**Background**

Slatted dairy barn floors stay clean only if manure is pushed through the slots many times a day. A supplier of barn equipment wants a battery robot scraper that does this alone, on timed routes among the cows. Its dealers' fitters will service the robot on the farm.

**Goals**

- Push with 1,000 N, with 25 kg of slurry ahead of the scraper, at 3.5 to 5 m/min.
- Clean a track at least 1,400 mm wide, up to kerbs that wander by up to 80 mm a side.
- Follow dips and bumps of 15 mm and cross falls of 2 degrees. Cross slots 40 mm wide and steps of 15 mm.
- Run 18 hours a day on 24 V at an average of 150 W, with 6 hours left for charging.
- Let a dead robot be towed away, and a wheel be changed in the alley with the covers on.

**Constraints**

- At most 1,900 mm long, 1,750 mm wide, 620 mm high and 520 kg.
- Withstand 2,500 N head-on at either front tip of the scraper, and a hoof's 3,000 N on top of it.
- Slurry, ammonia and spray everywhere. Cows must not be able to open it. Opening it, or pressing an emergency stop, must cut the drives.
- The barn's charging post has two contacts, plus 135 mm and minus 195 mm above the floor, and gives 28.8 V and 25 A. Transponders at 134 kHz lie in the floor.
- 400 robots a year. Works cost at most 7,500 euros; tooling at most 150,000 euros in all.
- The maker is a sheet-metal and welding shop with its own machining. Its deburring tumbler takes pieces up to 300 mm, and its hobs cut only 20-degree involute teeth.

The designer's answer:

**Pushing without spinning**

1. **Two driven rear wheels and a front castor.** The robot steers by the wheels' speed difference. One driven, steered wheel would carry about a third of the weight: 1,700 N at the 520 kg limit, so a 1,000 N push needs a friction of 0.59 on wet slats. Two wheels carry an estimated 270 kg, and need 1,000 / 2,650 = 0.38.

2. **Batteries over the drives.** They weigh 75 kg and sit 98 mm ahead of the axle. Further forward they would load the castor instead. Their post covers and the cable between them reach 538 mm, which sets the hood's height of 561 mm.

3. **The chassis is its own ballast.** Floor, wheel walls, cheeks and rear wall are 25 mm S235; side walls, deck and bulkhead are 12 mm. Flat plates locate each other by tabs and need no tooling. A cast frame would need patterns and still need machining.

4. **Gearmotors.** Each wheel needs 500 N x 0.195 m = 98 N m. A 165 W motor at 1,500 rpm gives 1.05 N m; through 450:1, with half lost in the gears, that is 236 N m. The wheel is rated at 150 N m, the current limit holds the peak near 250 N m, and the reducer stands 300 N m. Speed is 1,500 / 450 x 1.225 m = 4.1 m/min.

5. **The axle has its own bearings**, two 6208, so the reducer carries no wheel load. The outer one sees 1.32 kN x 89 / 40 = 2.9 kN, and a side force of half the wheel's load at the tyre adds 0.66 kN x 195 / 40 = 3.2 kN, against a static rating of about 19 kN. A short 20-degree spline, which the shop can hob, carries the torque. The axle's 28 mm neck sees 58 MPa at 250 N m.

6. **Towing.** The worm locks itself, so releasing the brake frees nothing. Instead the five wheel bolts come out, and the wheel turns on the hub's greased 65 mm spigot behind a circlip.

**Keeping the rubber on an uneven floor**

7. **The scraper floats on two arms.** Fixed to the chassis, it would hang clear over a 15 mm dip. The arms pivot 441 mm behind the skids' middle. They swing 2.5 degrees up, 441 x sin 2.5° = 19 mm, and 3.5 degrees down, 27 mm. The castor alone on a 15 mm bump lifts the skids by 15 x 1,093 / 740 = 22 mm, and 2.6 degrees down would give only 20 mm. When the robot is lifted, the scraper's estimated 50 kg hang on a lip of each side wall, 12 mm high: 430 N x 32 mm / 300 mm³ = 46 MPa. The pivot lies 80 mm up, so a push met 50 mm up presses the skids down with 1,000 x 30 / 441 = 68 N.

8. **It also rocks 3 degrees each way** on a 30 mm pin in a block 100 mm long. Rubber buffers end the travel.

9. **The carrier takes the blow on a tip.** The tip is 766 mm off the middle and the arms are 636 mm apart, so one arm takes 2,500 x (0.5 + 766 / 636) = 4,260 N. The carrier's 50 x 40 x 4 tubes lie flat to resist it: 4,260 N x 288 mm / 7,800 mm³ = 157 MPa.

10. **Skids of wear steel** carry the scraper. Their flat soles are 48 mm wide, to bridge a 40 mm slot, and ramps 18 mm high run all round. A 25 mm post leads a hoof's load from each ear of the top plate towards its skid: 3,000 / 491 = 6 MPa in the post.

**Reaching a kerb that wanders**

11. **Sprung wings.** A fixed blade either leaves 80 mm at the kerb or jams. Motors on the wings would add two drives in the slurry, which the cost aim rules out. Slurry presses the wings open against their stops, so a spring need only bring them back: 81 N x 109 mm = 9 N m open, 23 N m folded by 45 degrees.

12. **A head-on blow also presses the wing onto its stop**, a post 100 mm from the pivot: 2,500 x 126 / 100 = 3,150 N. One 10 mm plate runs from tip to lever, so the bending doesn't depend on a weld.

13. **Materials.** Scraper, arms and wings are stainless 304, as they live in slurry. Only the top plate is of stainless 1.4429: a blow on a tip puts about 213 MPa on it at a screw hole, and 304 yields at 210 MPa, but 1.4429 at 280 MPa or more. Duplex steel is magnetic and would disturb the wings' Hall sensors. The rubber strips have slots, so a worn one is set down by 10 mm. At each wing hinge they end 53 mm apart, to clear its foot; tongues 17 mm high run on below the foot and leave about 2 mm open. HDPE facings rub along the kerb.

**Covers that a cow can't open**

14. **A smooth 2 mm stainless hood.** The lid has no handle; a flat lever in the front seam frees it from its magnet. Two gas springs almost balance it. Lid and nose panel are drawn, as their crowned, rounded shapes can't be folded. This is where tooling money goes. The dark grey nose cover is thermoformed, which needs a cheaper tool than injection moulding. Its front is closed, as an opening would let dirt in.

15. **Stopping.** The stop button and the lid switch lie in series with the contactor's coil. Either cuts both drives, and the brakes close.

**Eighteen hours on two batteries**

16. **Energy.** 150 W x 18 h / 24 V = 113 Ah a day. Two 12 V, 110 Ah gel batteries in series run between charges; 6 h x 25 A puts back up to 150 Ah. Sprung contacts meet the post and give way by 15 mm.

17. **Wiring.** One sealed box holds the switchgear and boards. Every lead from outside ends in a keyed plug, so a fitter changes a motor without cutting wire. Clips guide the leads between the motors; the wing sensors' leads have slack behind the scraper. There are no hoses.

**Making 400 a year**

- Chassis: plasma- or laser-cut, welded, galvanised, painted. Wheel walls are faced and bored before welding.
- Stainless plates and panels: laser-cut, bent where needed, welded.
- Axles, hubs, housings, pins, bosses: turned.
- Strips and gaskets: die-cut. Facings: milled HDPE. Tyres: vulcanised onto their rims.
- Pieces over 300 mm are brushed by hand along the edges that a hand or a hoof meets, to a break of 0.3 mm, or 0.2 mm round the nose panel's mouth. That includes edges inside the covers, as square ones can cut a fitter's hands. On the nose panel, 59 mm a side under the lid's seam are broken with a file once the hood's welds are ground; the model draws them square.
- Bought: motors, brakes, encoders, reducers, bearings, seals, castor, batteries, gas springs, switchgear, sensors, enclosure, plugs and screws.

**Assembly and service**

1. Weld and coat the chassis; bolt on castor and antenna.
2. Bolt in the axle units, then lower in the gearmotors.
3. Fit contacts, clips and the finished control box; plug in the harness.
4. Build the scraper on the bench and hang it on its arms.
5. Lower on the shell; fit stop button and wheels.
6. Fit tray, batteries and lid.

To change a wheel, jack the robot up 100 mm, slide the wheel out 31 mm and drop it under the shell.

**Check against the brief**

- Push 1,000 N: torque met, 98 N m a wheel of the rated 150; grip to be tested. Holding 25 kg of slurry: to be tested.
- Speed: met, 4.1 m/min within 3.5 to 5.
- Track: met with new strips, 1,548 mm over the rubber's tips with the wings open, where 1,400 mm is asked, and about 2 mm open at the floor at each wing hinge. Partly missed with worn ones: a strip that has worn by 10 mm keeps only 7 mm of its tongue, and some slurry escapes above it. The tongues must become pieces of their own, renewed whenever a strip is set down. Above the foot, a slit of 7 mm also stays open beside the hinge's boss; what deep slurry loses there is to be tested.
- Kerbs: partly missed. The wings give way by more than 80 mm a side, but the rubber ends 12 to 20 mm short of the kerb, so a narrow band stays dirty. A rubber lip under each facing must reach to the kerb. Its shape and fixing have to be worked out, so that it bends at a 15 mm step and its drag on the kerb doesn't overcome the spring's 9 N m; its wear has to be tested.
- Floor: partly missed. The scraper has 19 mm of float up and 27 mm down, 3 degrees of rocking for cross falls of 2, and 48 mm soles for the 40 mm slots. With the castor alone on a 15 mm bump the skids need 22 mm down, and 26 mm when they have worn by 4 mm, down to their screw heads. With the castor alone in a 15 mm dip they need 22 mm up and lack 3 mm: the castor then hangs 2 mm clear, and the skids carry the nose. The arms must swing 3 degrees up, 441 x sin 3° = 23 mm, in higher notches, and the nose cover must be 5 mm lower to stay clear of the hood. Climbing 15 mm steps is to be tested. The skids must be changed once they have worn by 3 mm, as their 18 mm ramps are then only 15 mm high.
- 18 hours: met on ampere-hours if charges are spread over the day, as 113 Ah is more than the batteries hold. The 150 W average and the gel batteries' charging rate are to be tested.
- Towing and wheel change: provided for; to be tried.
- Size: met, 1,690 mm long (1,711 mm as a wing folds), 1,572 mm wide, 561 mm high, within 1,900 x 1,750 x 620 mm. Mass: met, 460 of 520 kg.
- 2,500 N at a tip: met by estimate. The top plate sees the most for its steel, about 213 MPa at a screw hole against a yield of 280 MPa. A load test must confirm it.
- Hoof, 3,000 N: to be tested. Only the post under an ear is worked out; a wing trodden on at its tip, with 3,000 N x 310 mm = 930 N m at its hinge, and the nose cover still have to be.
- Slurry and spray: sealed units and coated or stainless steel; to be tested.
- Lid and stop: cutting the drives is met by the circuit. Keeping cows out is to be tested, as only a 100 N magnet and the lack of a grip keep the lid shut; if a cow frees it, it needs a latch that opens with a tool. Charging post and transponders: contacts and reader match, with plus at 135 mm, minus at 195 mm, and 134 kHz.
- Cost and tooling: not costed. Quotes must be set against the 7,500 and 150,000 euros before release, first those for the lid's and nose panel's drawing tools. Unpowered wings, flat-plate chassis and thermoformed cover serve them; the drawn hood, brushing edges by hand and the top plate's dearer steel work against them.
- Another weak spot: the nose cover clears the hood by an estimated 4 mm at full float and rocking. The tolerances of both have to be added up against that.

The model that follows doesn't have the rubber lips under the facings yet, nor the separate tongues, the arms' wider swing up and the lower nose cover. All of them hold up its release.

design.py (build123d, millimetres) builds the pieces and their assembly, and ends with product, the parts list, where each made piece names the folder of its shop programs. Its other words: bodies: what moves as one, the first standing still; joins: how the copies of a body hold; joints: a tree, each at 0 in the pose drawn; flexible: thin and springy; stops: copies that meet at the end of a range; loops: pins that close a linkage; couples: gears, screws, belts and cables; rolls: how it runs on the floor; springs: their two ends; cables: drawn only; order: each copy with the way it comes from, and how far; show: about six seconds of the product at work; along: threaded on before the wire is fixed; carries: the load of its use; yearly: how many are made in a year; spec: the ratings, loads, sizes and flows of such a product; drives: what moves each axis; tools: tool points with their payload. Part 1 of 4:

FILE: design.py
"""Battery robot scraper for slatted barn floors. It drives toward -y, +x is its left side, and the origin lies on the floor under the rear axle."""

import functools
import math

from build123d import *


# Hood
SKIN = 2
HOOD_HALF, HOOD_TOP, HOOD_LOW = 326, 561, 140
CROWN, BEVEL_W, BEVEL_DROP, BEVEL_R, SHOULDER_R, EDGE_R = 8, 88, 42, 60, 36, 32
KNEE_Y, KNEE_SLOPE, KNEE_R = -805, 28, 260
BROW_Z, BROW_SLOPE, BROW_R = 424, 59, 380
CHIN_Y, CHIN_SLOPE = -1050, 36
TAIL_Y, TAIL_R = 178, 2000
SEAM_Y, SEAM_Z, SEAM_LEAN, SEAM_GAP = -918, 441, 46, 3.5
MOUTH = [(314, 130), (314, 150), (270, 248, 20)]
MOUTH_R = 0.2  # on the mouth's edges, where the trim meets the chin at a slant
PANEL_JOINT = [(-995, HOOD_LOW), (-1068, 250, 10), (-1005, 358, 280), (-860, SEAM_Z - 2 * SKIN)]  # welded and ground flush
ARCH = [(-250, HOOD_LOW, 8), (-196, 260, 15)]
CORNER_Y, CORNER_Z, CORNER_R, REAR_JOINT = 110, 316, 30, (60, 307)
REAR_Y = CORNER_Y + CORNER_R
LEDGE_W, LEDGE_FRONT, LID_FLANGE_W = 24, -850, 18
GASKET_X, GASKET_W, GASKET_T = 314, 8, 5  # soft foam, squeezed 30%, against spray; the hood is open below and airs the batteries
LEDGE_L, LEDGE_Y = REAR_JOINT[0] - LEDGE_FRONT, (REAR_JOINT[0] + LEDGE_FRONT) / 2
REAR_SCREW, WHEEL_NOTCH_Z, WHEEL_NOTCH_ANGLE = (110, 262), 354, 30  # a wheel slides off its hub through the notch
STOP_AT, STOP_L = (-250, 400), 45  # the stop button stands beside the charger's post and out beyond the lid's tail
BRACKET_YS, BRACKET_X, BRACKET_W, BRACKET_T = (-505, -880), 275, 50, 3
BRIDGE_Y, BRIDGE_W, BRIDGE_T, BRIDGE_TOP = -805, 70, 3, SEAM_Z - SKIN
LID_GAP, LID_BUFFER_X, LID_SWITCH_X = 20, 50, -80  # the buffers flank the magnet, so that it can't bow the brace onto the switch
MAGNET_D, MAGNET_H, MAGNET_GAP = 40, 8, 3  # it pulls across the gap, so the lid lands on its buffers
BRACE_Z, CATCH_FACE = BRIDGE_TOP + LID_GAP, LID_GAP - MAGNET_H - MAGNET_GAP
HINGE, STAY_FOOT, STAY_HEAD, LID_OPEN = (160, 430), (-293, 338), (80, 530), 80  # the gas springs carry 91 of the shut lid's 97 N m
RIB_T, RIB_EYE, STAY_PIN_D, STAY_EYE_W, JAM_NUT_H = 4, 10.3, 10, 16, 6.8

# Chassis: heavy plate round the drives, where the push, the kerbs and the hoist act, and lighter plate ahead of them
HEAVY, PLATE, FLOOR_TOP, SIDE_OUT, SIDE_LOW, SIDE_REAR, DECK_TOP = 25, 12, 68, 306, 55, -280, 255
FLOOR_Z, SIDE_X = FLOOR_TOP - HEAVY, SIDE_OUT - PLATE
WALL_X, WALL_TOP, WALL_LAND, SEAT_D, SEAT_DEPTH = 138, 284, 15, 206, 1  # wheel walls, faced on both sides before welding
WALL_MID, WALL_OUT = WALL_X + HEAVY / 2, WALL_X + HEAVY
SEAT_IN, SEAT_OUT = WALL_X + SEAT_DEPTH, WALL_OUT - SEAT_DEPTH
CHEEK_Y, BULKHEAD_Y, SIDE_FRONT, DECK_REAR = -295, -612, -925, -436
WALL_FRONT, REAR_WALL_Y = CHEEK_Y - HEAVY, REAR_Y - SKIN - HEAVY
TAB_W, TAB_SHORT, TAB_PLAY, TAB_Z, FLOOR_TAB_YS, DECK_TAB_YS = 60, 3, 0.5, 190, (40, -220), (-570, -790)  # tabs locate the plates for welding
TOW_EYE, TOW_LUG, LIFT_EYE, HOOK_D = (160, 130), (34, 70), (262, 298), 32  # with the lid open it hangs level from the lifting eyes
DRAIN_D, DRAIN_YS, LEAD_NOTCH = 20, (80, -240), (-55, 40, 30)
CASTOR_Y, CASTOR_R, CASTOR_TRAIL, CASTOR_HOLES = -800, 100, 60, (80, 105)
TRAY_HALF, TRAY_T, TRAY_FRONT, TRAY_REAR = 191, 5, -312, 125
BATTERY, BATTERY_Y, BATTERY_GAP, POLE, POST = (175, 345, 215), -97.5, 12, (50, 135), (24, 22)
TRAY_TOP = WALL_TOP + TRAY_T
RIB_X = TRAY_HALF + JAM_NUT_H - RIB_T
STAY_X = RIB_X + RIB_T + STAY_EYE_W / 2
BATTERY_TOP = TRAY_TOP + BATTERY[2]
TRAY_SCREW_YS = [BATTERY_Y + way * (BATTERY[1] / 2 + 12) for way in (1, -1)]
CLAMP_W, CLAMP_T, CHOCK_T, TIE_ROD = 60, 3, 8, 250

# Wheels and drives; places along the axle are measured from the middle of the robot
WHEEL_R, WHEEL_X, WHEEL_W, RIM_R, RIM_T = 195, 208, 80, 175, 6
AXLE_Z = WHEEL_R
TREAD_COUNT, TREAD_W, TREAD_DEPTH, TREAD_END = 24, 10, 5, 66
DISC_X, DISC_T, SPIGOT_D, WHEEL_PCD = 257, 15, 65, 112
DISC_PLAY = 1.5  # before the circlip; it takes up the rolled plate's thickness and its paint
BEARING_BORE, BEARING_D, BEARING_W, BEARING_GAP, BEARING_X = 40, 80, 18, 22, 150  # 6208
BEARING_XS = (BEARING_X, BEARING_X + BEARING_W + BEARING_GAP)
HUB_X, HUB_SEAT_X, HUB_END = BEARING_XS[1] + BEARING_W, 256, 281
HOUSING_X, PILOT_D, FLANGE_T, FLANGE_PCD, SEAL_X = 145, 95, 14, 128, 216
SHAFT_D, KEY_W, KEY_H, KEY_SINK, HUB_KEY = 35, 10, 8, 5, (233, 40)  # DIN 6885 key, with its middle and length
AXLE_X, SPLINE_END, RELIEF_D = 102, 124, 28
SPLINE = {"module": 1.25, "teeth": 25, "pressure_angle": 20, "shift": 0.5}  # ISO 53; the play lets axle and reducer run in their own bearings
SPLINE_SHAFT, SPLINE_HUB = (29.4, 35, 2.3), (30.2, 35.6, 2.5)  # small and large diameter, and the tooth's or gap's width on the pitch circle
REDUCER_W, REDUCER_SPIGOT, REDUCER_HOLES, WORM_DROP, WORM_RATIO, PLANET_RATIO = 112, 4, (128, 120), 75, 50, 9
DRIVE_X, MOTOR_Z = SEAT_IN - REDUCER_W / 2, AXLE_Z - WORM_DROP
MOTOR_AT, BRAKE_AT, ENCODER_AT = 170, 320, 358  # ahead of the axle
MOTOR_HOLES, BRAKE_PCD, ENCODER_PITCH, MOTOR_RPM = 76, 68, 60, 1500

# Arms and carrier
ARM_X, ARM_T, ARM_PIVOT, ARM_BOLTS, FLOAT_RANGE = 313, 10, (-652, 80), [(-951, 66), (-1030, 52)], (-3.5, 2.5)
ARM_PLAY = 0.8  # on each side of each arm; it takes up the widths of the welded carrier and chassis
END_T, TAIL_ZS, LIFT_SWITCH = 12, (84, 96), (-875, 97.5)
PAD_AT, PAD_D, PAD_T, PAD_WEAR = (LIFT_SWITCH[0], 75), 25, 6, 1  # behind each arm, under the lift switch; its screw lies back for wear
ROCK_Y, ROCK_Z, ROCK_D, ROCK_RANGE, BLOCK = -1030, 52, 30, 3, 60
TUBE_H, TUBE_W, TUBE_WALL, TUBE_R, TUBE_Y = 40, 50, 4, 8, -1026  # it lies flat, as a blow on a wing bends it fore and aft
BLOCK_Y, BLOCK_L, ROCK_BUSH_L = -1046, 100, 35  # the long bearing holds the blade square when one end is struck
LUG_T, LUG_GAP, KEEPER_T, KEEPER_HOLE, ROCK_BUFFER_X = 8, 2.5, 8, (34, 18), 179
LUG_HALF, LUG_TIP = 185, 5  # the long tapers lead a blow on a wing gently into the top plate
LUG_BORE, LUG_LEAD_IN = ROCK_D + 0.3, 0.5
LUG_Y = BLOCK_Y + BLOCK_L / 2 + LUG_GAP + LUG_T

# Beam
TOP_Z, TOP_T = 92, 6
TOP_OUTLINE = [(280, -980, 10), (296, -1040, 10), (470, -1040, 150), (672, -975, 55), (672, -1262, 32), (540, -1178, 200)]
BLADE_Y, BLADE_T, BLADE_LOW, BLADE_HALF, BLADE_SWEEP, BLADE_END = -1120, 8, 20, 330, 15, 270
STRIP_T, STRIP_H, STRIP_BOLT_Z, STRIP_PITCH, STRIP_BOLTS = 10, 75, 50, 100, 7
STRIP_SLOT, STRIP_WEAR = 10, 10  # the slots run up from the bolts, so that a worn strip is set down again
END_STRIP, END_BOLTS, BAR_T, BAR_H = (4, 298), (52, 147, 242), 6, 40
TONGUE_END, TONGUE_H = 322, 17  # the end and wing strips run on below the foot, and nearly meet under the wing's pivot
FOOT_T, SKID_T, SKID, SKID_AT, SKID_PITCH = 8, BLADE_LOW, (110, 190), (600, -1093), 60  # under the ear of the top plate
SKID_BEVEL, SKID_RAMP, SKID_SINK = 18, 30, (15, 12)  # rides up steps between slats from any side; the screw heads lie 4 back for wear
FOOT_TOP, POST_D, HEEL = SKID_T + FOOT_T, 25, (615, -1032)  # a post at the heel leads a hoof's load from the ear into the skid
COVER_H, COVER_T, COVER_R, COVER_HOLE = 114, 3.2, 16, 7
COVER_FOOT = [(311, -1010), (311, -1040), (236, -1174)]
COVER_HEAD = [(296, -1018), (296, -1044), (228, -1146)]
COVER_SCREWS = [(x, -993) for x in (-250, -225, 225, 250)]  # well beyond the lugs' tips

# Wings; u runs from the pivot to the tip, v outward
PIVOT, WING_ANGLE, WING_FOLD, WING_L = (640, -1207), -66, 45, 310
PIN_D, BOSS_D, BUSH_D, BUSH_FLANGE, END_PLAY = 20, 35, 23, 1.5, 0.5
BOSS_Z, BOSS_H = FOOT_TOP + BUSH_FLANGE + END_PLAY, TOP_Z - FOOT_TOP - 2 * (BUSH_FLANGE + END_PLAY)
WEB_V, WEB_T, WEB_Z, WEB_H, CAP_T = 13, 4, 20, 56, 10
CAP_Z = WEB_Z + WEB_H
WING_MID, WING_PITCH, WING_BAR_T = 158, 70, 3
WING_BOLT_Z, WING_BOLT_US = WEB_Z + WEB_H / 2, [WING_MID + k * WING_PITCH for k in (-1, 0, 1)]
FACING_L, FACING_END, FACING_MID, FACING_SEAT, FACING_BEVEL = 286, 9, 29, 10, 4
GROOVE_US, GROOVE_W, GROOVE_DEPTH = range(45, 290, 23), 2, 0.6
LEVER_L, LEVER_ANGLE, LEVER_W, LEVER_STOP = 130, 120, 36, 100  # the cap runs on behind the pivot as the lever, and lies against a post
STOP_R, STOP_ANGLE, STOP_D, STOP_SPARE = 32, 80, 16, 3  # the stop pin ends the fold
GUIDE, ROD_Z, ROD_D, GUIDE_PITCH, GUSSET_T = (400, -1085), 54, 16, 53, 6
BALL_W, EYE_W, ROD_NECK, SEAT_T = 21, 14, 32, 5
WING_SPRING = {"wire": 2.8, "outer": 27.8, "active_coils": 32, "free_length": 295, "fitted_length": 220}  # 9 to 23 N m at the wing
SENSOR_X, SENSOR_Y, SENSOR_PITCH = 205, -1080, 120  # over the magnet's path, clear of the front lug's weld

# Electrics
BOX, BOX_Y, BOX_WALL, MOUNT_H = (400, 300, 130), -610, 3, 20
BOX_Z, BOX_FEET, BOX_FEET_Y = DECK_TOP + MOUNT_H, (372, 160), BOX_Y + 20
PORT_Z, ISOLATOR_AT, ISOLATOR, BUTTON_HOLE = BOX_Z + 75, (BOX_Y - 100, BOX_Z + 95), (50, 30), 22.5
POWER_PORTS = {"charge": 110, "left motor": 55, "battery": 0, "right motor": -55}
REAR_PORTS = {"antenna": 160, "stop": -100, "left encoder": -134, "right encoder": -168}
FRONT_PORTS = {"left wing": 75, "right wing": -75, "lid": -120, "lift": -165}
POWER_PORT = {"body": 25, "nut": 32, "coupling": 23, "plug": 28, "length": 60}
SIGNAL_PORT = {"body": 16, "nut": 22, "coupling": 12, "plug": 15, "length": 45}
PORT_STEP, PORT_TAIL = 10, 14
PANEL, PANEL_T, PANEL_HOLES, STANDOFF_H, STANDOFF_D = (350, 250), 5, (330, 234), 10, 4.2
PANEL_Z = BOX_Z + 14
PANEL_TOP, BOARD_T, BOARD_Z, BOARD_INSET = PANEL_Z + PANEL_T, 1.6, PANEL_Z + STANDOFF_H, 4
CONTROLLER, CONTROLLER_AT = (110, 90), (-118, -585)
DRIVER, DRIVER_ATS = (70, 110), [(48, -585), (-25, -585)]
MODULES = {"Reader": (40, -690), "Gyroscope": (-40, -690), "Radio": (-120, -690)}
MODULE, MODULE_PITCH, PLUG_POLE, STUD_X, STUD_H = (48, 28, 14), 60, 3.6, 18, 14
SWITCH_NOSE, SWITCH_BACK = 13, 38
LID_SWITCH_Z, LIFT_SWITCH_X = BRACE_Z - 2 - SWITCH_NOSE, ARM_X - 2 - SWITCH_NOSE
DRIVER_SOCKETS = {"supply": (-16, 46), "motor": (5, 46), "brake": (20, 46), "control": (-8, -47)}
CONTROLLER_SOCKETS = {"lid": (-38, 38), "right encoder": (-23, 38), "left encoder": (-6, 38), "stop": (9, 38), "contactor": (34, 38), "lift": (-45, 24),
                      "right wing": (-31, 24), "left wing": (-17, 24),
                      "relay": (45, 24), "left driver": (42, -4), "right driver": (42, -20), "Reader": (-25, -38), "Gyroscope": (3, -38), "Radio": (28, -38)}
GEAR_X, GEAR_PITCH, GEAR_YS = 130, 74, {"Busbar": -525, "Charge relay": -570, "Contactor": -625, "Control fuse": -670}
GEAR = {"Busbar": (56, 24, 20), "Charge relay": (56, 36, 36), "Contactor": (56, 48, 48), "Control fuse": (56, 24, 20)}
POST_COVER, POST_CLAMP_L, FUSE_L = (34, 28), 50, 70
CLIP_BAND, CLIP_EAR, HARNESS_D, LEAD_D = 1.6, 7, 15, 5.2
FLOOR_CLIP_YS, BEAM_CLIP, DECK_CLIP_Y = (-130, -290), (200, -990), -905
DECK_CLIP_XS = [FRONT_PORTS[name] for name in ("left wing", "right wing", "lift")]
ANTENNA, ANTENNA_Y, ANTENNA_HOLES, COIL, COIL_PITCH = (360, 250, 8), -505, (340, 230), (190, 100, 15), 210
ANTENNA_WINDOW, COIL_EAR = (320, 210), 4  # the window keeps the floor's steel 55 from the coil
DOCK, DOCK_NECK, DOCK_Z, DOCK_HOLES, DOCK_SINK = (84, 130, 36), (44, 104, 40), 165, (64, 110), (13.5, 12)
DOCK_PLAY = 2  # round the block's neck in its plasma-cut window; the screws locate the block
CONTACT_PITCH, CONTACT_D, BARREL, WIPER = 60, 12, (30, 40), (38, 5)
CONTACT_FACE, CONTACT_STROKE = 56, 15  # the towing eyes guard the contacts; pushed home, they still stand beyond the block and the lid's tail
CONTACT_SPRING = {"wire": 1.6, "outer": 16, "active_coils": 8, "free_length": 50, "fitted_length": 36}
DOCK_Y, BARREL_BACK = REAR_Y - SKIN, CONTACT_FACE - BARREL[1]
SPRING_FOOT, SPRING_POCKET_D = BARREL_BACK - CONTACT_SPRING["fitted_length"], CONTACT_SPRING["outer"] + 1

WASHER_T = 1.6
SUNK_HEAD = 2.24  # diameters across, ISO 10642
EDGE_BREAK = 0.3  # cut edges that a hand or a hoof meets, on pieces too large for the tumbler, are brushed to this by hand
CLOSE = {8: 8.2, 10: 10.2}  # holes that locate their screws
CLEAR = {3: 3.4, 4: 4.5, 5: 5.5, 6: 6.6, 8: 9, 10: 11}
PITCH = {3: 0.5, 4: 0.7, 5: 0.8, 6: 1, 8: 1.25, 10: 1.5, 12: 1.75, 20: 2.5}
X, Y, Z = Vector(1, 0, 0), Vector(0, 1, 0), Vector(0, 0, 1)


def sin(angle):
    return math.sin(math.radians(angle))


def cos(angle):
    return math.cos(math.radians(angle))


def tan(angle):
    return math.tan(math.radians(angle))


def polar(r, angle, about=(0, 0)):
    return (about[0] + r * cos(angle), about[1] + r * sin(angle))


def ring_of(count, diameter, first=0):
    return [polar(diameter / 2, first + 360 * k / count) for k in range(count)]


def corners(wide, high, about=(0, 0)):
    return [(about[0] + a * wide / 2, about[1] + b * high / 2) for a in (1, -1) for b in (1, -1)]


def either(x, y):
    return [(x, y), (-x, y)]


def both(half):
    """A whole outline from its +x half."""
    return half + [(-p[0], *p[1:]) for p in half[::-1]]


def swept(along, behind):
    """A place on the swept left end of the blade."""
    return polar(behind, 90 - BLADE_SWEEP, polar(along, -BLADE_SWEEP, (BLADE_HALF, BLADE_Y)))


def outline(points, plane=Plane.XY, corner=fillet):
    """A face through (x, y) or (x, y, corner size)."""
    with BuildSketch(mode=Mode.PRIVATE) as sketch:
        with BuildLine():
            Polyline(*[p[:2] for p in points], close=True)
        make_face()
        for p in points:
            if len(p) > 2:
                corner(sketch.vertices().sort_by_distance((p[0], p[1], 0))[0], p[2])
    face = sketch.sketch.face()
    return (face if face.normal_at().Z > 0 else -face).moved(plane.location)


def oblong(wide, high, r=0, about=(0, 0), plane=Plane.XY):
    a, b, c, d = corners(wide, high, about)
    return outline([(*p, r) if r else p for p in (a, b, d, c)], plane)


def section(profile):
    """The half section of a round piece through (radius, z) or (radius, z, chamfer)."""
    return outline(profile, Plane.XZ, chamfer)


def sleeve(bore, d, z0, z1):
    return section([(bore / 2, z0), (d / 2, z0), (d / 2, z1), (bore / 2, z1)])


def channel(half, high, t, r, plane):
    """The section of a sheet with both edges bent up."""
    return outline([(half, high), (half, 0, r + t), (-half, 0, r + t), (-half, high), (t - half, high), (t - half, t, r), (half - t, t, r),
                    (half - t, high)], plane)


def rims(part):
    """The outer edges of a flat plate, on both of its faces."""
    return [edge for face in part.faces().filter_by(Plane.XY) for edge in face.outer_wire().edges()]


def free_edges(skin):
    """The outer edges of a bent sheet, from the faces of its two sides."""
    edges = [edge for face in skin for edge in face.outer_wire().edges()]
    return [edge for edge in edges if edges.count(edge) == 1]


def holes(points, d, plane=Plane.XY, depth=None):
    """So deep below the plane, or right through."""
    with Locations(*[plane.location * Pos(*p, 0 if depth else 500) for p in points]):
        Hole(d / 2, depth or 1000)


def studs(points, d, z0, z1, mode=Mode.ADD):
    with Locations(*[(*p, (z0 + z1) / 2) for p in points]):
        Cylinder(d / 2, z1 - z0, mode=mode)


def slots(points, wide, travel, angle, t):
    with BuildSketch(mode=Mode.PRIVATE) as sketch:
        with Locations(*points):
            SlotCenterToCenter(travel, wide, rotation=angle)
    extrude(sketch.sketch, t, mode=Mode.SUBTRACT)


def tab_slots(points, wide, high, t):
    for point in points:
        extrude(oblong(wide + 2 * TAB_PLAY, high + 2 * TAB_PLAY, 0, point), t, mode=Mode.SUBTRACT)


def wear_slots(along, bolt_z):
    slots([(a, bolt_z + STRIP_WEAR / 2) for a in along], STRIP_SLOT, STRIP_WEAR, 90, STRIP_T)


STOP_PIN = polar(STOP_R, STOP_ANGLE, PIVOT)
LEVER_END = polar(LEVER_L, LEVER_ANGLE, PIVOT)
STOP_POST = polar((LEVER_W + POST_D) / 2, LEVER_ANGLE + 90, polar(LEVER_STOP, LEVER_ANGLE, PIVOT))
ROD_ANGLE = math.degrees(math.atan2(LEVER_END[1] - GUIDE[1], LEVER_END[0] - GUIDE[0]))
ROD_BACK = BALL_W / 2 + 2 * SEAT_T + WING_SPRING["fitted_length"]
ROD_L = math.dist(LEVER_END, GUIDE) - ROD_NECK + ROD_BACK
ROD_STROKE = math.dist(polar(LEVER_L, LEVER_ANGLE - WING_FOLD, PIVOT), GUIDE) - math.dist(LEVER_END, GUIDE)
GUSSET_X = GUIDE[0] + 5
STAY_L = math.dist(STAY_HEAD, STAY_FOOT)
STAY_OPEN = polar(math.dist(STAY_HEAD, HINGE), math.degrees(math.atan2(STAY_HEAD[1] - HINGE[1], STAY_HEAD[0] - HINGE[0])) - LID_OPEN, HINGE)
STAY_STROKE = math.dist(STAY_OPEN, STAY_FOOT) - STAY_L
CONTACTS = [(0, way * CONTACT_PITCH / 2) for way in (1, -1)]
STRIP_XS = [(k - (STRIP_BOLTS - 1) / 2) * STRIP_PITCH for k in range(STRIP_BOLTS)]


# ---- Hood


@functools.cache
def hood_body(inset):
    """The solid that lid and nose panel are cut from; inset gives the room inside."""
    brow_y = KNEE_Y - (HOOD_TOP - BROW_Z) / tan(KNEE_SLOPE)
    start, half, top, slope = TAIL_Y + 50, HOOD_HALF - inset, HOOD_TOP - inset, BEVEL_DROP / BEVEL_W
    edge = HOOD_HALF - BEVEL_W - inset * (math.hypot(1, slope) - 1) / slope
    knuckle, shoulder, low = top - CROWN, top - CROWN - slope * (half - edge), HOOD_TOP - 200
    with BuildPart(mode=Mode.PRIVATE) as body:
        with BuildLine(Plane.YZ) as spine:
            FilletPolyline((start, HOOD_TOP), (KNEE_Y, HOOD_TOP), (brow_y, BROW_Z), polar(330, 180 + BROW_SLOPE, (brow_y, BROW_Z)), radius=(KNEE_R, BROW_R))
        with BuildSketch(Plane.XZ.offset(-start)) as across:
            with BuildLine():
                ThreePointArc((edge, knuckle), (0, top), (-edge, knuckle))
                Polyline((edge, knuckle), (half, shoulder), (half, low), (-half, low), (-half, shoulder), (-edge, knuckle))
            make_face()
            fillet(across.vertices().group_by(Axis.Y)[-1], BEVEL_R - inset)
            fillet(across.vertices().group_by(Axis.Y)[1], SHOULDER_R - inset)
        sweep(path=spine.line)
        extrude(outline([(start, 0), (start, 400), (KNEE_Y - 100, 400), (brow_y, 260), (brow_y - 40, 150), (brow_y - 40, 0)], Plane.YZ), half, both=True)
        chin = Plane((0, CHIN_Y, HOOD_LOW), X, (0, -cos(CHIN_SLOPE), -sin(CHIN_SLOPE))).offset(-inset)
        split(bisect_by=chin, keep=Keep.BOTTOM)
        face = body.faces().filter_by(GeomType.PLANE).sort_by(Axis((0, 0, 0), chin.z_dir))[-1]
        fillet([e for e in face.edges() if e.center().Z > 1], EDGE_R - inset)
        with Locations((0, TAIL_Y - TAIL_R, 0)):
            Cylinder(TAIL_R - inset, 2000, rotation=(0, 0, -90), mode=Mode.INTERSECT)
        fillet([e for e in body.faces().sort_by(Axis.Y)[-1].edges() if e.center().Z > 1], EDGE_R - inset)
    return body.part


def seam(gap, rise):
    """A place on the seam that crosses the nose."""
    return (SEAM_Y + gap * (1 / cos(SEAM_LEAN) - tan(SEAM_LEAN)) - rise * tan(SEAM_LEAN), SEAM_Z + gap + rise)


def trimmed(flats, normal):
    """The long edges of the trimmed face that looks this way."""
    face = flats.filter_by(lambda face: face.normal_at().get_angle(normal) < 0.1).sort_by(SortBy.AREA)[-1]
    return [edge for edge in face.edges() if edge.length > 2 * SKIN]


SEAM_WAY = Vector(0, cos(SEAM_LEAN), sin(SEAM_LEAN))


def make_lid():
    with BuildPart() as p:
        add(hood_body(0))
        add(hood_body(SKIN), mode=Mode.SUBTRACT)
        extrude(outline([seam(SEAM_GAP, 0), (300, SEAM_Z + SEAM_GAP), (300, 700), seam(SEAM_GAP, 250)], Plane.YZ), 400, both=True, mode=Mode.INTERSECT)
        chamfer(trimmed(p.faces().filter_by(GeomType.PLANE), -Z), EDGE_BREAK)
        fillet(trimmed(p.faces().filter_by(GeomType.PLANE), -SEAM_WAY), EDGE_BREAK)
    return p.part


def make_nose_panel():
    with BuildPart() as p:
        add(hood_body(0))
        add(hood_body(SKIN), mode=Mode.SUBTRACT)
        extrude(outline([*PANEL_JOINT, (PANEL_JOINT[-1][0], SEAM_Z), seam(0, 0), seam(0, 150), (-1300, 500), (-1300, HOOD_LOW)], Plane.YZ), 400, both=True,
                mode=Mode.INTERSECT)
        extrude(outline(both(MOUTH), Plane.XZ), 1300, mode=Mode.SUBTRACT)
        narrow = p.faces().filter_by(lambda face: face.area < SKIN * face.outer_wire().length)
        mouth = [face for face in narrow if abs(face.center().X) < HOOD_HALF - SKIN and face.center().Z < MOUTH[-1][1] + 1]
        fillet([edge for face in mouth for edge in face.edges() if not SKIN / 2 < edge.length < 2 * SKIN], MOUTH_R)
        fillet(trimmed(p.faces().filter_by(GeomType.PLANE), SEAM_WAY), EDGE_BREAK)
    return p.part


def panel_blank():
    """Flat in y and z of the robot, with the ledge for the gasket bent inward."""
    bend = SEAM_Z - 2 * SKIN
    ledge = [(0, bend - 1), (SKIN, bend - 1), (SKIN, SEAM_Z, 2 * SKIN), (SKIN - LEDGE_W, SEAM_Z), (SKIN - LEDGE_W, SEAM_Z - SKIN), (0, SEAM_Z - SKIN, SKIN)]
    with BuildPart() as p:
        extrude(outline([*PANEL_JOINT, (REAR_JOINT[0], bend), REAR_JOINT, *ARCH[::-1]]), SKIN)
        extrude(outline(ledge, Plane.ZY.offset(-REAR_JOINT[0])), LEDGE_L)
    return p.part


def make_left_panel():
    """Its lower edge, its arch and the ledge's lip are broken; its ends stay square for their welds."""
    with BuildPart() as p:
        add(panel_blank())
        cut = p.faces().filter_by(lambda face: abs(face.normal_at().Z) < 0.01 and face.center().X > PANEL_JOINT[0][0] and face.center().Y < REAR_JOINT[1])
        lip = p.faces().sort_by(Axis.Z)[0]
        chamfer(cut.edges().filter_by(Plane.XY) + lip.edges().filter_by(Axis.X), EDGE_BREAK)
    return p.part


def make_right_panel():
    with BuildPart() as p:
        add(make_left_panel())
        mirror(about=Plane.XY, mode=Mode.REPLACE)
    return p.part


def rear_blank():
    """Its back lies on z = 0. The notches clear the wheels and the hinges"""
    leg, bend = REAR_Y - REAR_JOINT[0], (HOOD_HALF - CORNER_R, CORNER_R)
    low = [(150, 245, 8), (150, 290, 8), (198, 290, 8), (198, WHEEL_NOTCH_Z, 8), (bend[0], WHEEL_NOTCH_Z), (bend[0], CORNER_Z)]
    with BuildPart() as p:
        extrude(channel(HOOD_HALF, leg, SKIN, CORNER_R - SKIN, Plane.XZ.offset(-SEAM_Z)), SEAM_Z - 240)
        extrude(outline(both([*low, (400, CORNER_Z), (400, 0)])), CORNER_R, mode=Mode.SUBTRACT)
        for side in (1, -1):
            wedge = [(side * x, z) for x, z in (bend, polar(2 * CORNER_R, -WHEEL_NOTCH_ANGLE, bend), (bend[0], -CORNER_R))]
            extrude(outline(wedge, Plane.XZ.offset(-WHEEL_NOTCH_Z)), WHEEL_NOTCH_Z - CORNER_Z, mode=Mode.SUBTRACT)
        extrude(outline([(0, CORNER_R), (CORNER_Z, CORNER_R), (REAR_JOINT[1], leg), (0, leg)], Plane.YZ), 400, both=True, mode=Mode.SUBTRACT)
        for x, y in either(TRAY_HALF + 1, SEAM_Z):
            extrude(oblong(22, 104, 5, (x, y)), SKIN, mode=Mode.SUBTRACT)
        holes(either(*REAR_SCREW), CLEAR[8])
        holes([STOP_AT], BUTTON_HOLE)  # IEC 60947 push button
    return p.part


def make_rear_panel():
    """Its upper and lower edges are broken; its ends stay square for their welds."""
    with BuildPart() as p:
        add(rear_blank())
        chamfer([edge for edge in free_edges(p.faces().sort_by(SortBy.AREA)[-10:]) if edge.center().Z < REAR_Y - REAR_JOINT[0] - 1], EDGE_BREAK)
    return p.part


def make_shell_bracket():
    reach, t = HOOD_HALF - SKIN - BRACKET_X, BRACKET_T
    with BuildPart() as p:
        extrude(outline([(-16, 0), (reach, 0, 2 * t + 1), (reach, 45), (reach - t, 45), (reach - t, t, t + 1), (-16, t)], Plane.XZ), BRACKET_W / 2, both=True)
        holes([(0, 0)], CLEAR[10])
    return p.part


def make_bridge():
    """Ties the side panels, and carries the lid's buffers, catch and switch; it lies legs down."""
    with BuildPart() as p:
        extrude(channel(BRIDGE_W / 2, 28, BRIDGE_T, BRIDGE_T + 1, Plane.YZ), HOOD_HALF - 6, both=True)
        holes([(0, 0), *either(LID_BUFFER_X, 0)], CLEAR[6])
        holes([(LID_SWITCH_X, 0)], 12)  # M12 x 1
        chamfer(free_edges(p.faces().sort_by(SortBy.AREA)[-10:]), EDGE_BREAK)
    return p.part


def make_lid_gasket():
    with BuildPart() as p:
        extrude(oblong(LEDGE_L, GASKET_W, 1), GASKET_T)
    return p.part


def make_lid_flange():
    with BuildPart() as p:
        extrude(oblong(LEDGE_L, LID_FLANGE_W, 1), SKIN)
        chamfer(rims(p), EDGE_BREAK)
    return p.part


def make_lid_rib():
    """Follows the inside of the lid from the hinge to the brace."""
    x, half = RIB_X + RIB_T, HOOD_HALF - BEVEL_W
    top = round(HOOD_TOP - SKIN - CROWN * (x / half) ** 2 - 0.1, 1)
    back = round(TAIL_Y - SKIN - x * x / (2 * TAIL_R) - 0.1, 1)
    foot, (y, z) = BRACE_Z + BRIDGE_T, HINGE
    low = top - 38
    with BuildPart() as p:
        extrude(outline([(y - 12, z), (back, z), (back, 515), (125, top), (-738, top), (BRIDGE_Y - 30, 505), (BRIDGE_Y - 30, foot), (BRIDGE_Y + 25, foot),
                         (BRIDGE_Y + 70, low, 20), (90, low, 30), (y - 22, z + 35, 20)]), RIB_T)
        chamfer(rims(p), EDGE_BREAK)
        revolve(section([(0, 0), (13, 0, EDGE_BREAK), (13, RIB_T, EDGE_BREAK), (0, RIB_T)]).moved(Pos(*HINGE)), Axis((*HINGE, 0), Z))
        holes([HINGE], RIB_EYE)
        holes([STAY_HEAD], STAY_PIN_D)
    return p.part


def make_lid_brace():
    with BuildPart() as p:
        extrude(oblong(2 * (RIB_X + RIB_T + 6), BRIDGE_W, 5), BRIDGE_T)
        chamfer(rims(p), EDGE_BREAK)
        holes([(0, 0)], 6)
    return p.part


# ---- Chassis. Plates are drawn flat, in the robot's x and y, x and z, or y and z


def make_floor():
    """The window for the antenna also drains the tub."""
    half = WALL_OUT + WALL_LAND
    with BuildPart() as p:
        extrude(outline(both([(half, REAR_WALL_Y), (half, CHEEK_Y + WALL_LAND, 15), (SIDE_X, CHEEK_Y + WALL_LAND), (SIDE_X, BULKHEAD_Y - PLATE - 8)])), HEAVY)
        extrude(oblong(*ANTENNA_WINDOW, 20, (0, ANTENNA_Y)), HEAVY, mode=Mode.SUBTRACT)
        tab_slots([q for y in FLOOR_TAB_YS for q in either((WALL_X + half) / 2, y)], half - WALL_X, TAB_W, HEAVY)
        holes([(0, y) for y in DRAIN_YS], DRAIN_D)
        fillet([edge for edge in p.edges().filter_by(Axis.Z)
                if abs(edge.center().X) > (half if edge.center().Y > CHEEK_Y + 2 * WALL_LAND + 1 else SIDE_X) - 1], 1)  # the upright corners
        chamfer(p.faces().filter_by(Plane.XY).edges(), EDGE_BREAK)
        holes(corners(*ANTENNA_HOLES, (0, -ANTENNA_Y)), 6, Plane((0, 0, 0), X, -Z), 16)
        holes([(HARNESS_D / 2 + CLIP_EAR, y) for y in FLOOR_CLIP_YS], 4, Plane.XY.offset(HEAVY), 10)
    return p.part


def make_side_wall():
    """The notch in its front edge ends the float of the blade."""
    reach = ARM_PIVOT[0] - SIDE_FRONT
    low, high = [round(z + reach * tan(a), 1) for z, a in zip(TAIL_ZS, FLOAT_RANGE)]
    notch = [(SIDE_FRONT, low), (SIDE_FRONT + 32, low, 4), (SIDE_FRONT + 32, high, 4), (SIDE_FRONT, high)]
    with BuildPart() as p:
        extrude(outline([(SIDE_REAR + 22, DECK_TOP, 8), (SIDE_REAR + 22, HOOD_LOW, 8), (SIDE_REAR, SIDE_LOW), (SIDE_FRONT, SIDE_LOW, 4), *notch,
                         (SIDE_FRONT, DECK_TOP)]), PLATE)
        chamfer(rims(p), EDGE_BREAK)
        tab_slots([(CHEEK_Y - HEAVY / 2, TAB_Z)], HEAVY, TAB_W, PLATE)
        tab_slots([(BULKHEAD_Y - PLATE / 2, TAB_Z)], PLATE, TAB_W, PLATE)
        tab_slots([(y, DECK_TOP - PLATE / 2 + TAB_PLAY) for y in DECK_TAB_YS], TAB_W, PLATE, PLATE)
        holes([ARM_PIVOT], CLOSE[10])
        holes([LIFT_SWITCH], 12)  # M12 x 1
        holes([PAD_AT], 5)
    return p.part


def make_wheel_wall():
    """Its tail passes through the rear wall as a towing eye."""
    end, low, high = TOW_EYE[0] + TOW_LUG[0], TOW_EYE[1] - TOW_LUG[1] / 2, TOW_EYE[1] + TOW_LUG[1] / 2
    with BuildPart() as p:
        extrude(outline([(REAR_WALL_Y, FLOOR_TOP), (REAR_WALL_Y, low), (end, low, 30), (end, high, 30), (REAR_WALL_Y, high), (REAR_WALL_Y, WALL_TOP),
                         (WALL_FRONT, WALL_TOP), (WALL_FRONT, FLOOR_TOP)]), HEAVY)
        for y in FLOOR_TAB_YS:
            extrude(oblong(TAB_W, HEAVY, 0, (y, FLOOR_TOP - HEAVY / 2 + TAB_SHORT)), HEAVY)
        chamfer(rims(p), EDGE_BREAK)
        tab_slots([(CHEEK_Y - HEAVY / 2 - TAB_PLAY, TAB_Z)], HEAVY, TAB_W, HEAVY)
        holes([TOW_EYE], HOOK_D)
        chamfer(p.edges().filter_by(GeomType.CIRCLE).filter_by(lambda edge: abs(2 * edge.radius - HOOK_D) < 0.01), EDGE_BREAK)
        for z in (0, HEAVY - SEAT_DEPTH):
            studs([(0, AXLE_Z)], SEAT_D, z, z + SEAT_DEPTH, Mode.SUBTRACT)
        holes([(0, AXLE_Z)], PILOT_D)
        chamfer(p.edges().filter_by(GeomType.CIRCLE).filter_by(lambda edge: abs(2 * edge.radius - PILOT_D) < 0.01), 0.5)
        holes([(y, AXLE_Z + z) for y, z in ring_of(4, FLANGE_PCD, 45)], 10)
        holes(corners(*REDUCER_HOLES, (0, AXLE_Z)), CLEAR[10])
        for y in TRAY_SCREW_YS:
            holes([(0, 0)], 6, Plane((y, WALL_TOP, HEAVY / 2), X, Y), 20)
    return p.part


def make_cheek():
    """Leads the chassis' bending load from the side wall to the wheel wall; its ear is a lifting eye."""
    ear = SIDE_X - LIFT_EYE[0]
    inner, top = LIFT_EYE[0] - ear, LIFT_EYE[1] + ear
    with BuildPart() as p:
        extrude(outline([(WALL_OUT, FLOOR_TOP), (SIDE_X, FLOOR_TOP), (SIDE_X, top, 28), (inner, top, 28), (inner, WALL_TOP - 12, 12),
                         (WALL_OUT, WALL_TOP - 12)]), HEAVY)
        extrude(oblong(SIDE_OUT - WALL_X - 2 * TAB_SHORT, TAB_W, 0, ((SIDE_OUT + WALL_X) / 2, TAB_Z)), HEAVY)
        holes([LIFT_EYE], HOOK_D)
    return p.part


def make_rear_wall():
    """The stop button's lead passes under the tray through the notch in its top."""
    half, (x, wide, deep) = WALL_OUT + WALL_LAND, LEAD_NOTCH
    with BuildPart() as p:
        extrude(outline(both([(half, FLOOR_Z, 4), (half, WALL_TOP, 4)])), HEAVY)
        extrude(oblong(wide, 2 * deep, 10, (x, WALL_TOP)), HEAVY, mode=Mode.SUBTRACT)
        chamfer(rims(p), EDGE_BREAK)
        extrude(oblong(DOCK_NECK[0] + 2 * DOCK_PLAY, DOCK_NECK[1] + 2 * DOCK_PLAY, 10, (0, DOCK_Z)), HEAVY, mode=Mode.SUBTRACT)
        tab_slots(either((WALL_X + half) / 2, TOW_EYE[1]), half - WALL_X, TOW_LUG[1], HEAVY)
        holes(corners(*DOCK_HOLES, (0, -DOCK_Z)), 6, Plane((0, 0, 0), X, -Z), 20)
        holes(either(REAR_SCREW[0], -REAR_SCREW[1]), 8, Plane((0, 0, 0), X, -Z), 16)
    return p.part


def make_bulkhead():
    with BuildPart() as p:
        extrude(outline(both([(SIDE_X, FLOOR_TOP), (SIDE_X, DECK_TOP - PLATE)])), PLATE)
        extrude(oblong(2 * (SIDE_OUT - TAB_SHORT), TAB_W, 0, (0, TAB_Z)), PLATE)
    return p.part


BOX_MOUNTS = corners(*BOX_FEET, (0, BOX_FEET_Y))


def make_deck():
    with BuildPart() as p:
        extrude(outline(both([(SIDE_X, DECK_REAR), (SIDE_X, SIDE_FRONT)])), PLATE)
        chamfer(p.edges().filter_by(Axis.X), EDGE_BREAK)
        for y in DECK_TAB_YS:
            extrude(oblong(2 * (SIDE_OUT - TAB_SHORT), TAB_W, 0, (0, y)), PLATE)
        holes(corners(*CASTOR_HOLES, (0, CASTOR_Y)), CLEAR[10])
        holes(BOX_MOUNTS, 6)
        holes([q for y in BRACKET_YS for q in either(BRACKET_X, y)], 8)
        holes([(x + LEAD_D / 2 + CLIP_EAR, DECK_CLIP_Y) for x in DECK_CLIP_XS], 4)
    return p.part


def tray_blank():
    """Carries the batteries; its cheeks carry the lid's hinges and gas springs."""
    y, z = HINGE[0], HINGE[1] - WALL_TOP
    cheek = [(TRAY_FRONT, 0), (TRAY_REAR, 0), (TRAY_REAR, z - 24, 8), (y + 14, z - 16, 14), (y + 14, z + 10, 12), (60, z + 10, 20),
             (-20, 70, 20), (TRAY_FRONT, 70, 15)]
    with BuildPart() as p:
        extrude(channel(TRAY_HALF, 200, TRAY_T, TRAY_T, Plane.XZ), 400, both=True)
        extrude(outline(cheek, Plane.YZ), 400, both=True, mode=Mode.INTERSECT)
        holes([q for y in TRAY_SCREW_YS for q in either(WALL_MID, y)], CLEAR[6])
        holes([(0, y) for y in TRAY_SCREW_YS], CLEAR[8])
        holes([(q[0], q[1] - WALL_TOP) for q in (HINGE, STAY_FOOT)], 8, Plane.YZ)
    return p.part


def make_tray():
    with BuildPart() as p:
        add(tray_blank())
        chamfer(free_edges(p.faces().sort_by(SortBy.AREA)[-10:]), EDGE_BREAK)
    return p.part


def make_battery_chock():
    """Is pushed up to the batteries' ends in its slots; its tongue keeps them apart."""
    edge, tongue = TRAY_SCREW_YS[0] - BATTERY_Y - BATTERY[1] / 2, BATTERY_GAP / 2 - 0.4
    with BuildPart() as p:
        extrude(outline(both([(165, edge + 2, 5), (165, -edge, 2), (tongue, -edge, 3), (tongue, -edge - 25, 3)])), CHOCK_T)
        chamfer(rims(p), EDGE_BREAK)
        slots(either(WALL_MID, 0), CLEAR[6], 4, 90, CHOCK_T)
        slots([(0, 0)], CLEAR[8], 4, 90, CHOCK_T)
    return p.part


def make_battery_clamp():
    with BuildPart() as p:
        extrude(channel(CLAMP_W / 2, 22, CLAMP_T, CLAMP_T + 1, Plane.XZ), BATTERY[1] / 2 + 26, both=True)
        holes([(0, y - BATTERY_Y) for y in TRAY_SCREW_YS], CLEAR[8])
        chamfer(free_edges(p.faces().sort_by(SortBy.AREA)[-10:]), EDGE_BREAK)
    return p.part


# ---- Wheels. Profiles are (radius, place along the axle, chamfer)

CLIP_X, CLIP_GROOVE_W, CLIP_GROOVE_D = HUB_X + 0.1, 2.65, 83.5  # DIN 472 80
HOUSING_END, FLANGE_R, BARREL_R = 236, 75, 52
HOUSING = [(35, HOUSING_X, 0.5), (PILOT_D / 2 - 0.02, HOUSING_X, 1), (PILOT_D / 2 - 0.02, SEAT_OUT), (FLANGE_R, SEAT_OUT, 0.5),
           (FLANGE_R, SEAT_OUT + FLANGE_T, 1), (BARREL_R, SEAT_OUT + FLANGE_T), (BARREL_R, HOUSING_END, 1), (BEARING_D / 2, HOUSING_END, 1),
           (BEARING_D / 2, BEARING_X), (35, BEARING_X)]
THREAD_X, AXLE_END, SHAFT_R, COLLAR_X = HUB_SEAT_X - 1, 286, SHAFT_D / 2 - 0.015, BEARING_X - 6
AXLE = [(0, AXLE_X), (SPLINE_SHAFT[1] / 2, AXLE_X, 2), (SPLINE_SHAFT[1] / 2, COLLAR_X), (24.5, COLLAR_X, 0.5), (24.5, BEARING_X, 0.5),
        (BEARING_BORE / 2 + 0.01, BEARING_X), (BEARING_BORE / 2 + 0.01, HUB_X - 1, 0.5), (SHAFT_R, HUB_X - 1), (SHAFT_R, THREAD_X, 1), (10, THREAD_X),
        (10, AXLE_END, 1.6), (0, AXLE_END)]
HUB = [(SHAFT_D / 2, HUB_X, 0.5), (25, HUB_X, 1), (25, SEAL_X + 12), (BEARING_D / 2 - 0.5, SEAL_X + 12, 0.5), (BEARING_D / 2 - 0.5, HOUSING_END + 1),
       (69, HOUSING_END + 1, 1), (69, DISC_X, 1), (SPIGOT_D / 2 - 0.03, DISC_X), (SPIGOT_D / 2 - 0.03, HUB_END, 1), (25, HUB_END, 0.5), (25, HUB_SEAT_X),
       (SHAFT_D / 2, HUB_SEAT_X)]
WHEEL_CLIP_X, WHEEL_GROOVE_D = DISC_X + DISC_T + DISC_PLAY, 62  # DIN 471 65
INNER_SPACER = [(20.25, 0, 0.3), (24.5, 0, 0.3), (24.5, BEARING_GAP, 0.3), (20.25, BEARING_GAP, 0.3)]
OUTER_SPACER = [(35.5, 0, 0.3), (39.9, 0, 0.5), (39.9, BEARING_GAP, 0.5), (35.5, BEARING_GAP, 0.3)]
KEYWAY_TOP = SHAFT_D / 2 + KEY_H - KEY_SINK + 0.3


def make_bearing_housing():
    with BuildPart() as p:
        revolve(section(HOUSING), Axis.Z)
        revolve(sleeve(BEARING_D - 1, CLIP_GROOVE_D, CLIP_X, CLIP_X + CLIP_GROOVE_W), Axis.Z, mode=Mode.SUBTRACT)
        holes(ring_of(4, FLANGE_PCD, 45), CLEAR[10])
    return p.part


def spline(small, large, width):
    """The section of the splined shaft, or of its hub's bore, with involute flanks."""
    pitch_r = SPLINE["module"] * SPLINE["teeth"] / 2
    base_r, step = pitch_r * cos(SPLINE["pressure_angle"]), 360 / SPLINE["teeth"]

    def flank(r, middle, way):
        rolled = [math.tan(math.acos(base_r / q)) - math.acos(base_r / q) for q in (pitch_r, r)]
        return polar(r, middle + way * math.degrees(width / (2 * pitch_r) + rolled[0] - rolled[1]))

    with BuildSketch(mode=Mode.PRIVATE) as sketch:
        with BuildLine():
            for a in [(k + 0.5) * step for k in range(SPLINE["teeth"])]:
                for way in (-1, 1):
                    ThreePointArc(*[flank(r, a, way) for r in (small / 2, (small + large) / 4, large / 2)])
                ThreePointArc(flank(large / 2, a, -1), polar(large / 2, a), flank(large / 2, a, 1))
                ThreePointArc(flank(small / 2, a, 1), polar(small / 2, a + step / 2), flank(small / 2, a + step, -1))
        make_face()
    return sketch.sketch.face()


def make_axle():
    middle, length = HUB_KEY
    with BuildPart() as p:
        revolve(section(AXLE), Axis.Z)
        revolve(sleeve(RELIEF_D, 40, SPLINE_END, COLLAR_X), Axis.Z, mode=Mode.SUBTRACT)
        with BuildSketch(Plane.XY.offset(AXLE_X)):
            Circle(20)
            add(spline(SPLINE_SHAFT[0], SPLINE_SHAFT[1] + 0.4, SPLINE_SHAFT[2]), mode=Mode.SUBTRACT)
        extrude(amount=SPLINE_END - AXLE_X, mode=Mode.SUBTRACT)
        with BuildSketch(Plane((SHAFT_D / 2 - KEY_SINK, 0, middle), Z, X)):
            SlotOverall(length, KEY_W)
        extrude(amount=KEY_H, mode=Mode.SUBTRACT)
    return p.part


def make_hub():
    """Its neck carries the seal, and its step closes the housing as a labyrinth.

    For towing the wheel bolts come out: the wheel then turns on the greased spigot, behind its circlip."""
    with BuildPart() as p:
        revolve(section(HUB), Axis.Z)
        revolve(sleeve(WHEEL_GROOVE_D, SPIGOT_D, WHEEL_CLIP_X, WHEEL_CLIP_X + CLIP_GROOVE_W), Axis.Z, mode=Mode.SUBTRACT)
        extrude(oblong(KEYWAY_TOP, KEY_W, 0, (KEYWAY_TOP / 2, 0), Plane.XY.offset(HUB_X)), HUB_SEAT_X - HUB_X, mode=Mode.SUBTRACT)
        holes(ring_of(5, WHEEL_PCD), 12)
    return p.part


def make_inner_spacer():
    with BuildPart() as p:
        revolve(section(INNER_SPACER), Axis.Z)
    return p.part


def make_outer_spacer():
    with BuildPart() as p:
        revolve(section(OUTER_SPACER), Axis.Z)
    return p.part

def make_wheel_disc():
    with BuildPart() as p:
        studs([(0, 0)], 2 * (RIM_R - RIM_T) - 0.4, 0, DISC_T)
        holes([(0, 0)], SPIGOT_D + 0.2)
        holes(ring_of(5, WHEEL_PCD), 15)
        chamfer(p.edges().filter_by(GeomType.CIRCLE).filter_by(lambda edge: edge.radius < SPIGOT_D), EDGE_BREAK)
    return p.part


def make_rim():
    with BuildPart() as p:
        revolve(section([(RIM_R - RIM_T, 0, EDGE_BREAK), (RIM_R, 0), (RIM_R, WHEEL_W), (RIM_R - RIM_T, WHEEL_W, EDGE_BREAK)]), Axis.Z)
    return p.part


def make_tyre():
    with BuildPart() as p:
        revolve(outline([(RIM_R, 0), (WHEEL_R, 0, 8), (WHEEL_R, WHEEL_W, 8), (RIM_R, WHEEL_W)], Plane.XZ), Axis.Z)
        with BuildSketch():
            with PolarLocations(WHEEL_R, TREAD_COUNT, 180 / TREAD_COUNT):
                RectangleRounded(2 * TREAD_DEPTH, TREAD_W, 2)
        extrude(amount=TREAD_END, mode=Mode.SUBTRACT)
    return p.part


# ---- Arms and carrier

SLEEVE_COLLAR = ARM_X - BUSH_FLANGE - ARM_PLAY - SIDE_OUT
SLEEVE_L = SLEEVE_COLLAR + BUSH_FLANGE + ARM_T + 2 * ARM_PLAY
ARM_SLEEVE = [(5.25, 0), (15.5, 0, 0.5), (15.5, SLEEVE_COLLAR, 0.3), (PIN_D / 2 - 0.02, SLEEVE_COLLAR), (PIN_D / 2 - 0.02, SLEEVE_L, 0.5), (5.25, SLEEVE_L)]
ARM_PAD = [(CLEAR[5] / 2, 0), (PAD_D / 2, 0, 0.3), (PAD_D / 2, PAD_T, 1), (CLEAR[5] / 2, PAD_T, (5 * SUNK_HEAD - CLEAR[5]) / 2 + PAD_WEAR)]
TUBE_L = ARM_X - END_T - BLOCK / 2
ROCK_PIN_L = BLOCK_L + 2 * (LUG_GAP + LUG_T) + KEEPER_T + 2
ROCK_PIN = [(0, 0), (ROCK_D / 2 - 0.02, 0, 0.5), (ROCK_D / 2 - 0.02, ROCK_PIN_L, 1), (0, ROCK_PIN_L)]
ROCK_BUSH_D = 34


def make_arm():
    with BuildPart() as p:
        extrude(outline([(-630, 58, 4), (-630, 102, 4), (-1008, 85, 20), (-1035, 73, 10), (-1052, 73, 6), (-1052, 32, 6), (-980, 42, 60)]), ARM_T)
        chamfer(rims(p), EDGE_BREAK)
        holes([ARM_PIVOT], BUSH_D)
        holes(ARM_BOLTS, CLEAR[10])
    return p.part


def make_arm_sleeve():
    with BuildPart() as p:
        revolve(section(ARM_SLEEVE), Axis.Z)
    return p.part


def make_arm_pad():
    """Leads the blade's side thrust from the arm into the side wall, and keeps the arm off the lift switch."""
    with BuildPart() as p:
        revolve(section(ARM_PAD), Axis.Z)
    return p.part


def make_carrier_end():
    """Its tail reaches into the notch of the side wall."""
    low, high = TAIL_ZS
    with BuildPart() as p:
        extrude(outline([(SIDE_FRONT + 25, low, 3), (SIDE_FRONT + 25, high, 3), (-960, high, 20), (-1000, 75, 10), (-1056, 75, 3), (-1056, 26, 3),
                         (-1000, 26, 15), (SIDE_FRONT - 9, 48, 10), (SIDE_FRONT - 9, low, 4)]), END_T)
        holes(ARM_BOLTS, 10)
    return p.part


def make_carrier_tube():
    with BuildPart() as p:
        extrude(oblong(TUBE_H, TUBE_W, TUBE_R), TUBE_L)
        extrude(oblong(TUBE_H - 2 * TUBE_WALL, TUBE_W - 2 * TUBE_WALL, TUBE_R - TUBE_WALL), TUBE_L, mode=Mode.SUBTRACT)
    return p.part


def make_carrier_block():
    with BuildPart() as p:
        extrude(oblong(BLOCK, BLOCK), BLOCK_L)
        holes([(0, 0)], ROCK_BUSH_D)
        chamfer(p.edges().filter_by(GeomType.CIRCLE), 0.5)
    return p.part


def make_rock_pin():
    with BuildPart() as p:
        revolve(section(ROCK_PIN), Axis.Z)
    return p.part


def make_keeper():
    with BuildPart() as p:
        with BuildSketch():
            Circle(23)
            with Locations(KEEPER_HOLE):
                Circle(12)
            make_hull()
        extrude(amount=KEEPER_T)
        holes([(0, 0)], ROCK_D + 0.2)
        holes([KEEPER_HOLE], CLEAR[8])
    return p.part


# ---- Beam

SENSOR_HOLES = [(SENSOR_X + way * SENSOR_PITCH / 2, SENSOR_Y) for way in (1, -1)]
SKID_HOLES = [(0, way * SKID_PITCH / 2) for way in (1, -1)]
SKID_SCREWS = [(SKID_AT[0], SKID_AT[1] + y) for _, y in SKID_HOLES]


def make_top_plate():
    with BuildPart() as p:
        extrude(outline(both(TOP_OUTLINE)), TOP_T)
        chamfer(rims(p), EDGE_BREAK)
        holes(either(*PIVOT) + either(*STOP_PIN), CLOSE[8])
        holes(either(ROCK_BUFFER_X, ROCK_Y), CLEAR[6])
        holes(COVER_SCREWS, 5)
        holes([q for hole in SENSOR_HOLES for q in either(*hole)], 4)
        holes(either(BEAM_CLIP[0] + LEAD_D / 2 + CLIP_EAR, BEAM_CLIP[1]), 4)
    return p.part


def blade_blank():
    back = (BLADE_HALF + BLADE_T * tan(BLADE_SWEEP / 2), BLADE_Y + BLADE_T, 10 + BLADE_T)
    with BuildPart() as p:
        extrude(outline(both([(BLADE_HALF, BLADE_Y, 10), swept(BLADE_END, 0), swept(BLADE_END, BLADE_T), back])), TOP_Z - BLADE_LOW)
        z = STRIP_BOLT_Z - BLADE_LOW
        holes([(x, z) for x in STRIP_XS], 8, Plane.XZ.offset(-BLADE_Y), BLADE_T)
        for x, y in [swept(a, 0) for a in END_BOLTS]:
            for side in (1, -1):
                holes([(0, 0)], 8, Plane((side * x, y, z), Z, (-side * sin(BLADE_SWEEP), -cos(BLADE_SWEEP), 0)), BLADE_T + 1)
    return p.part


def make_blade_wall():
    """Its lower edges are broken; its top is welded."""
    with BuildPart() as p:
        add(blade_blank())
        chamfer(p.faces().sort_by(Axis.Z)[0].edges(), EDGE_BREAK)
    return p.part


def make_lug():
    with BuildPart() as p:
        extrude(outline(both([(LUG_HALF, TOP_Z - ROCK_Z), (LUG_HALF, TOP_Z - ROCK_Z - LUG_TIP, 2), (52, 0, 30), (24, -29, 20)])), LUG_T)
        chamfer(rims(p), EDGE_BREAK)
        holes([(0, 0)], LUG_BORE)
        chamfer(p.edges().filter_by(lambda edge: edge.is_closed), LUG_LEAD_IN)
        holes([KEEPER_HOLE], 8)
    return p.part


def make_gusset():
    """Braces the blade, and carries the rod's guide over a notch."""
    front, y = BLADE_Y + BLADE_T / cos(BLADE_SWEEP) - (GUSSET_X - BLADE_HALF) * tan(BLADE_SWEEP), GUIDE[1]
    notch = [(y + 15, 36, 3), (y + 15, ROD_Z + 15, 12), (y - 15, ROD_Z + 15, 12), (y - 15, 24, 3)]
    with BuildPart() as p:
        extrude(outline([(front, 24), (front, TOP_Z), (y + 41, TOP_Z), (y + 41, 36, 8), *notch]), GUSSET_T)
        holes([(y + way * GUIDE_PITCH / 2, ROD_Z) for way in (1, -1)], CLEAR[6])
    return p.part


def make_foot():
    """Lies behind the blade wall and wraps round its end. The bay lets the rod end and its screw through."""
    x, y = LEVER_END
    front = [swept(200, BLADE_T), swept(BLADE_END, BLADE_T), swept(BLADE_END, 0.5), (*swept(302, 0.5), 1), (*swept(302, -24), 19), (*swept(342, -24), 19),
             (*swept(342, 45), 30)]
    with BuildPart() as p:
        extrude(outline([*front, (HEEL[0] + 30, HEEL[1] + 25, 25), (x - 5, HEEL[1] + 25, 25), (x - 5, y + 17, 5), (x + 17, y + 17, 15), (x + 17, y - 17, 15),
                         (x - 45, y - 17, 15)]), FOOT_T)
        holes([PIVOT], PIN_D)
        holes([STOP_PIN], STOP_D + 0.25)
        holes([STOP_POST, HEEL], POST_D + 0.3)
        holes(SKID_SCREWS, 8)
    return p.part


def make_post():
    with BuildPart() as p:
        studs([(0, 0)], POST_D, 0, TOP_Z - SKID_T)
    return p.part


def make_skid():
    with BuildPart() as p:
        with BuildSketch():
            SlotOverall(SKID[1], SKID[0], rotation=90)
        extrude(amount=SKID_T)
        sole = p.faces().sort_by(Axis.Z)[-1]
        chamfer(sole.edges(), SKID_BEVEL / tan(SKID_RAMP), SKID_BEVEL, reference=sole)
        holes(SKID_HOLES, CLEAR[8])
        holes(SKID_HOLES, SKID_SINK[0], Plane.XY.offset(SKID_T), SKID_SINK[1])
    return p.part


def make_centre_strip():
    with BuildPart() as p:
        extrude(oblong(2 * (BLADE_HALF - END_STRIP[0]), STRIP_H, 1, (0, STRIP_H / 2)), STRIP_T)
        wear_slots(STRIP_XS, STRIP_BOLT_Z)
    return p.part


def make_end_strip():
    with BuildPart() as p:
        extrude(outline([(END_STRIP[0], 0, 1), (TONGUE_END, 0, 1), (TONGUE_END, TONGUE_H, 1), (END_STRIP[1], TONGUE_H, 3), (END_STRIP[1], STRIP_H, 1),
                         (END_STRIP[0], STRIP_H, 1)]), STRIP_T)
        wear_slots(END_BOLTS, STRIP_BOLT_Z)
    return p.part


def make_centre_bar():
    with BuildPart() as p:
        extrude(oblong(2 * STRIP_XS[-1] + 40, BAR_H, 4), BAR_T)
        chamfer(rims(p), EDGE_BREAK)
        holes([(x, 0) for x in STRIP_XS], CLEAR[8])
    return p.part


@functools.cache
def cover_body(inset, below=0):
    """The nose cover as a solid that stands on z = 0."""
    rise = (COVER_H - inset) / COVER_H
    with BuildPart(mode=Mode.PRIVATE) as body:
        rings = []
        for share in (-below / COVER_H, rise):
            ring = [(a[0] + share * (b[0] - a[0]), a[1] + share * (b[1] - a[1]), r) for a, b, r in zip(COVER_FOOT, COVER_HEAD, (18, 24, 30))]
            face = outline(both(ring), Plane.XY.offset(share * COVER_H))
            rings.append(Face(face.outer_wire().offset_2d(-inset)) if inset else face)
        loft(rings, ruled=True)
        fillet(body.faces().sort_by(Axis.Z)[-1].edges(), COVER_R - inset)
    return body.part
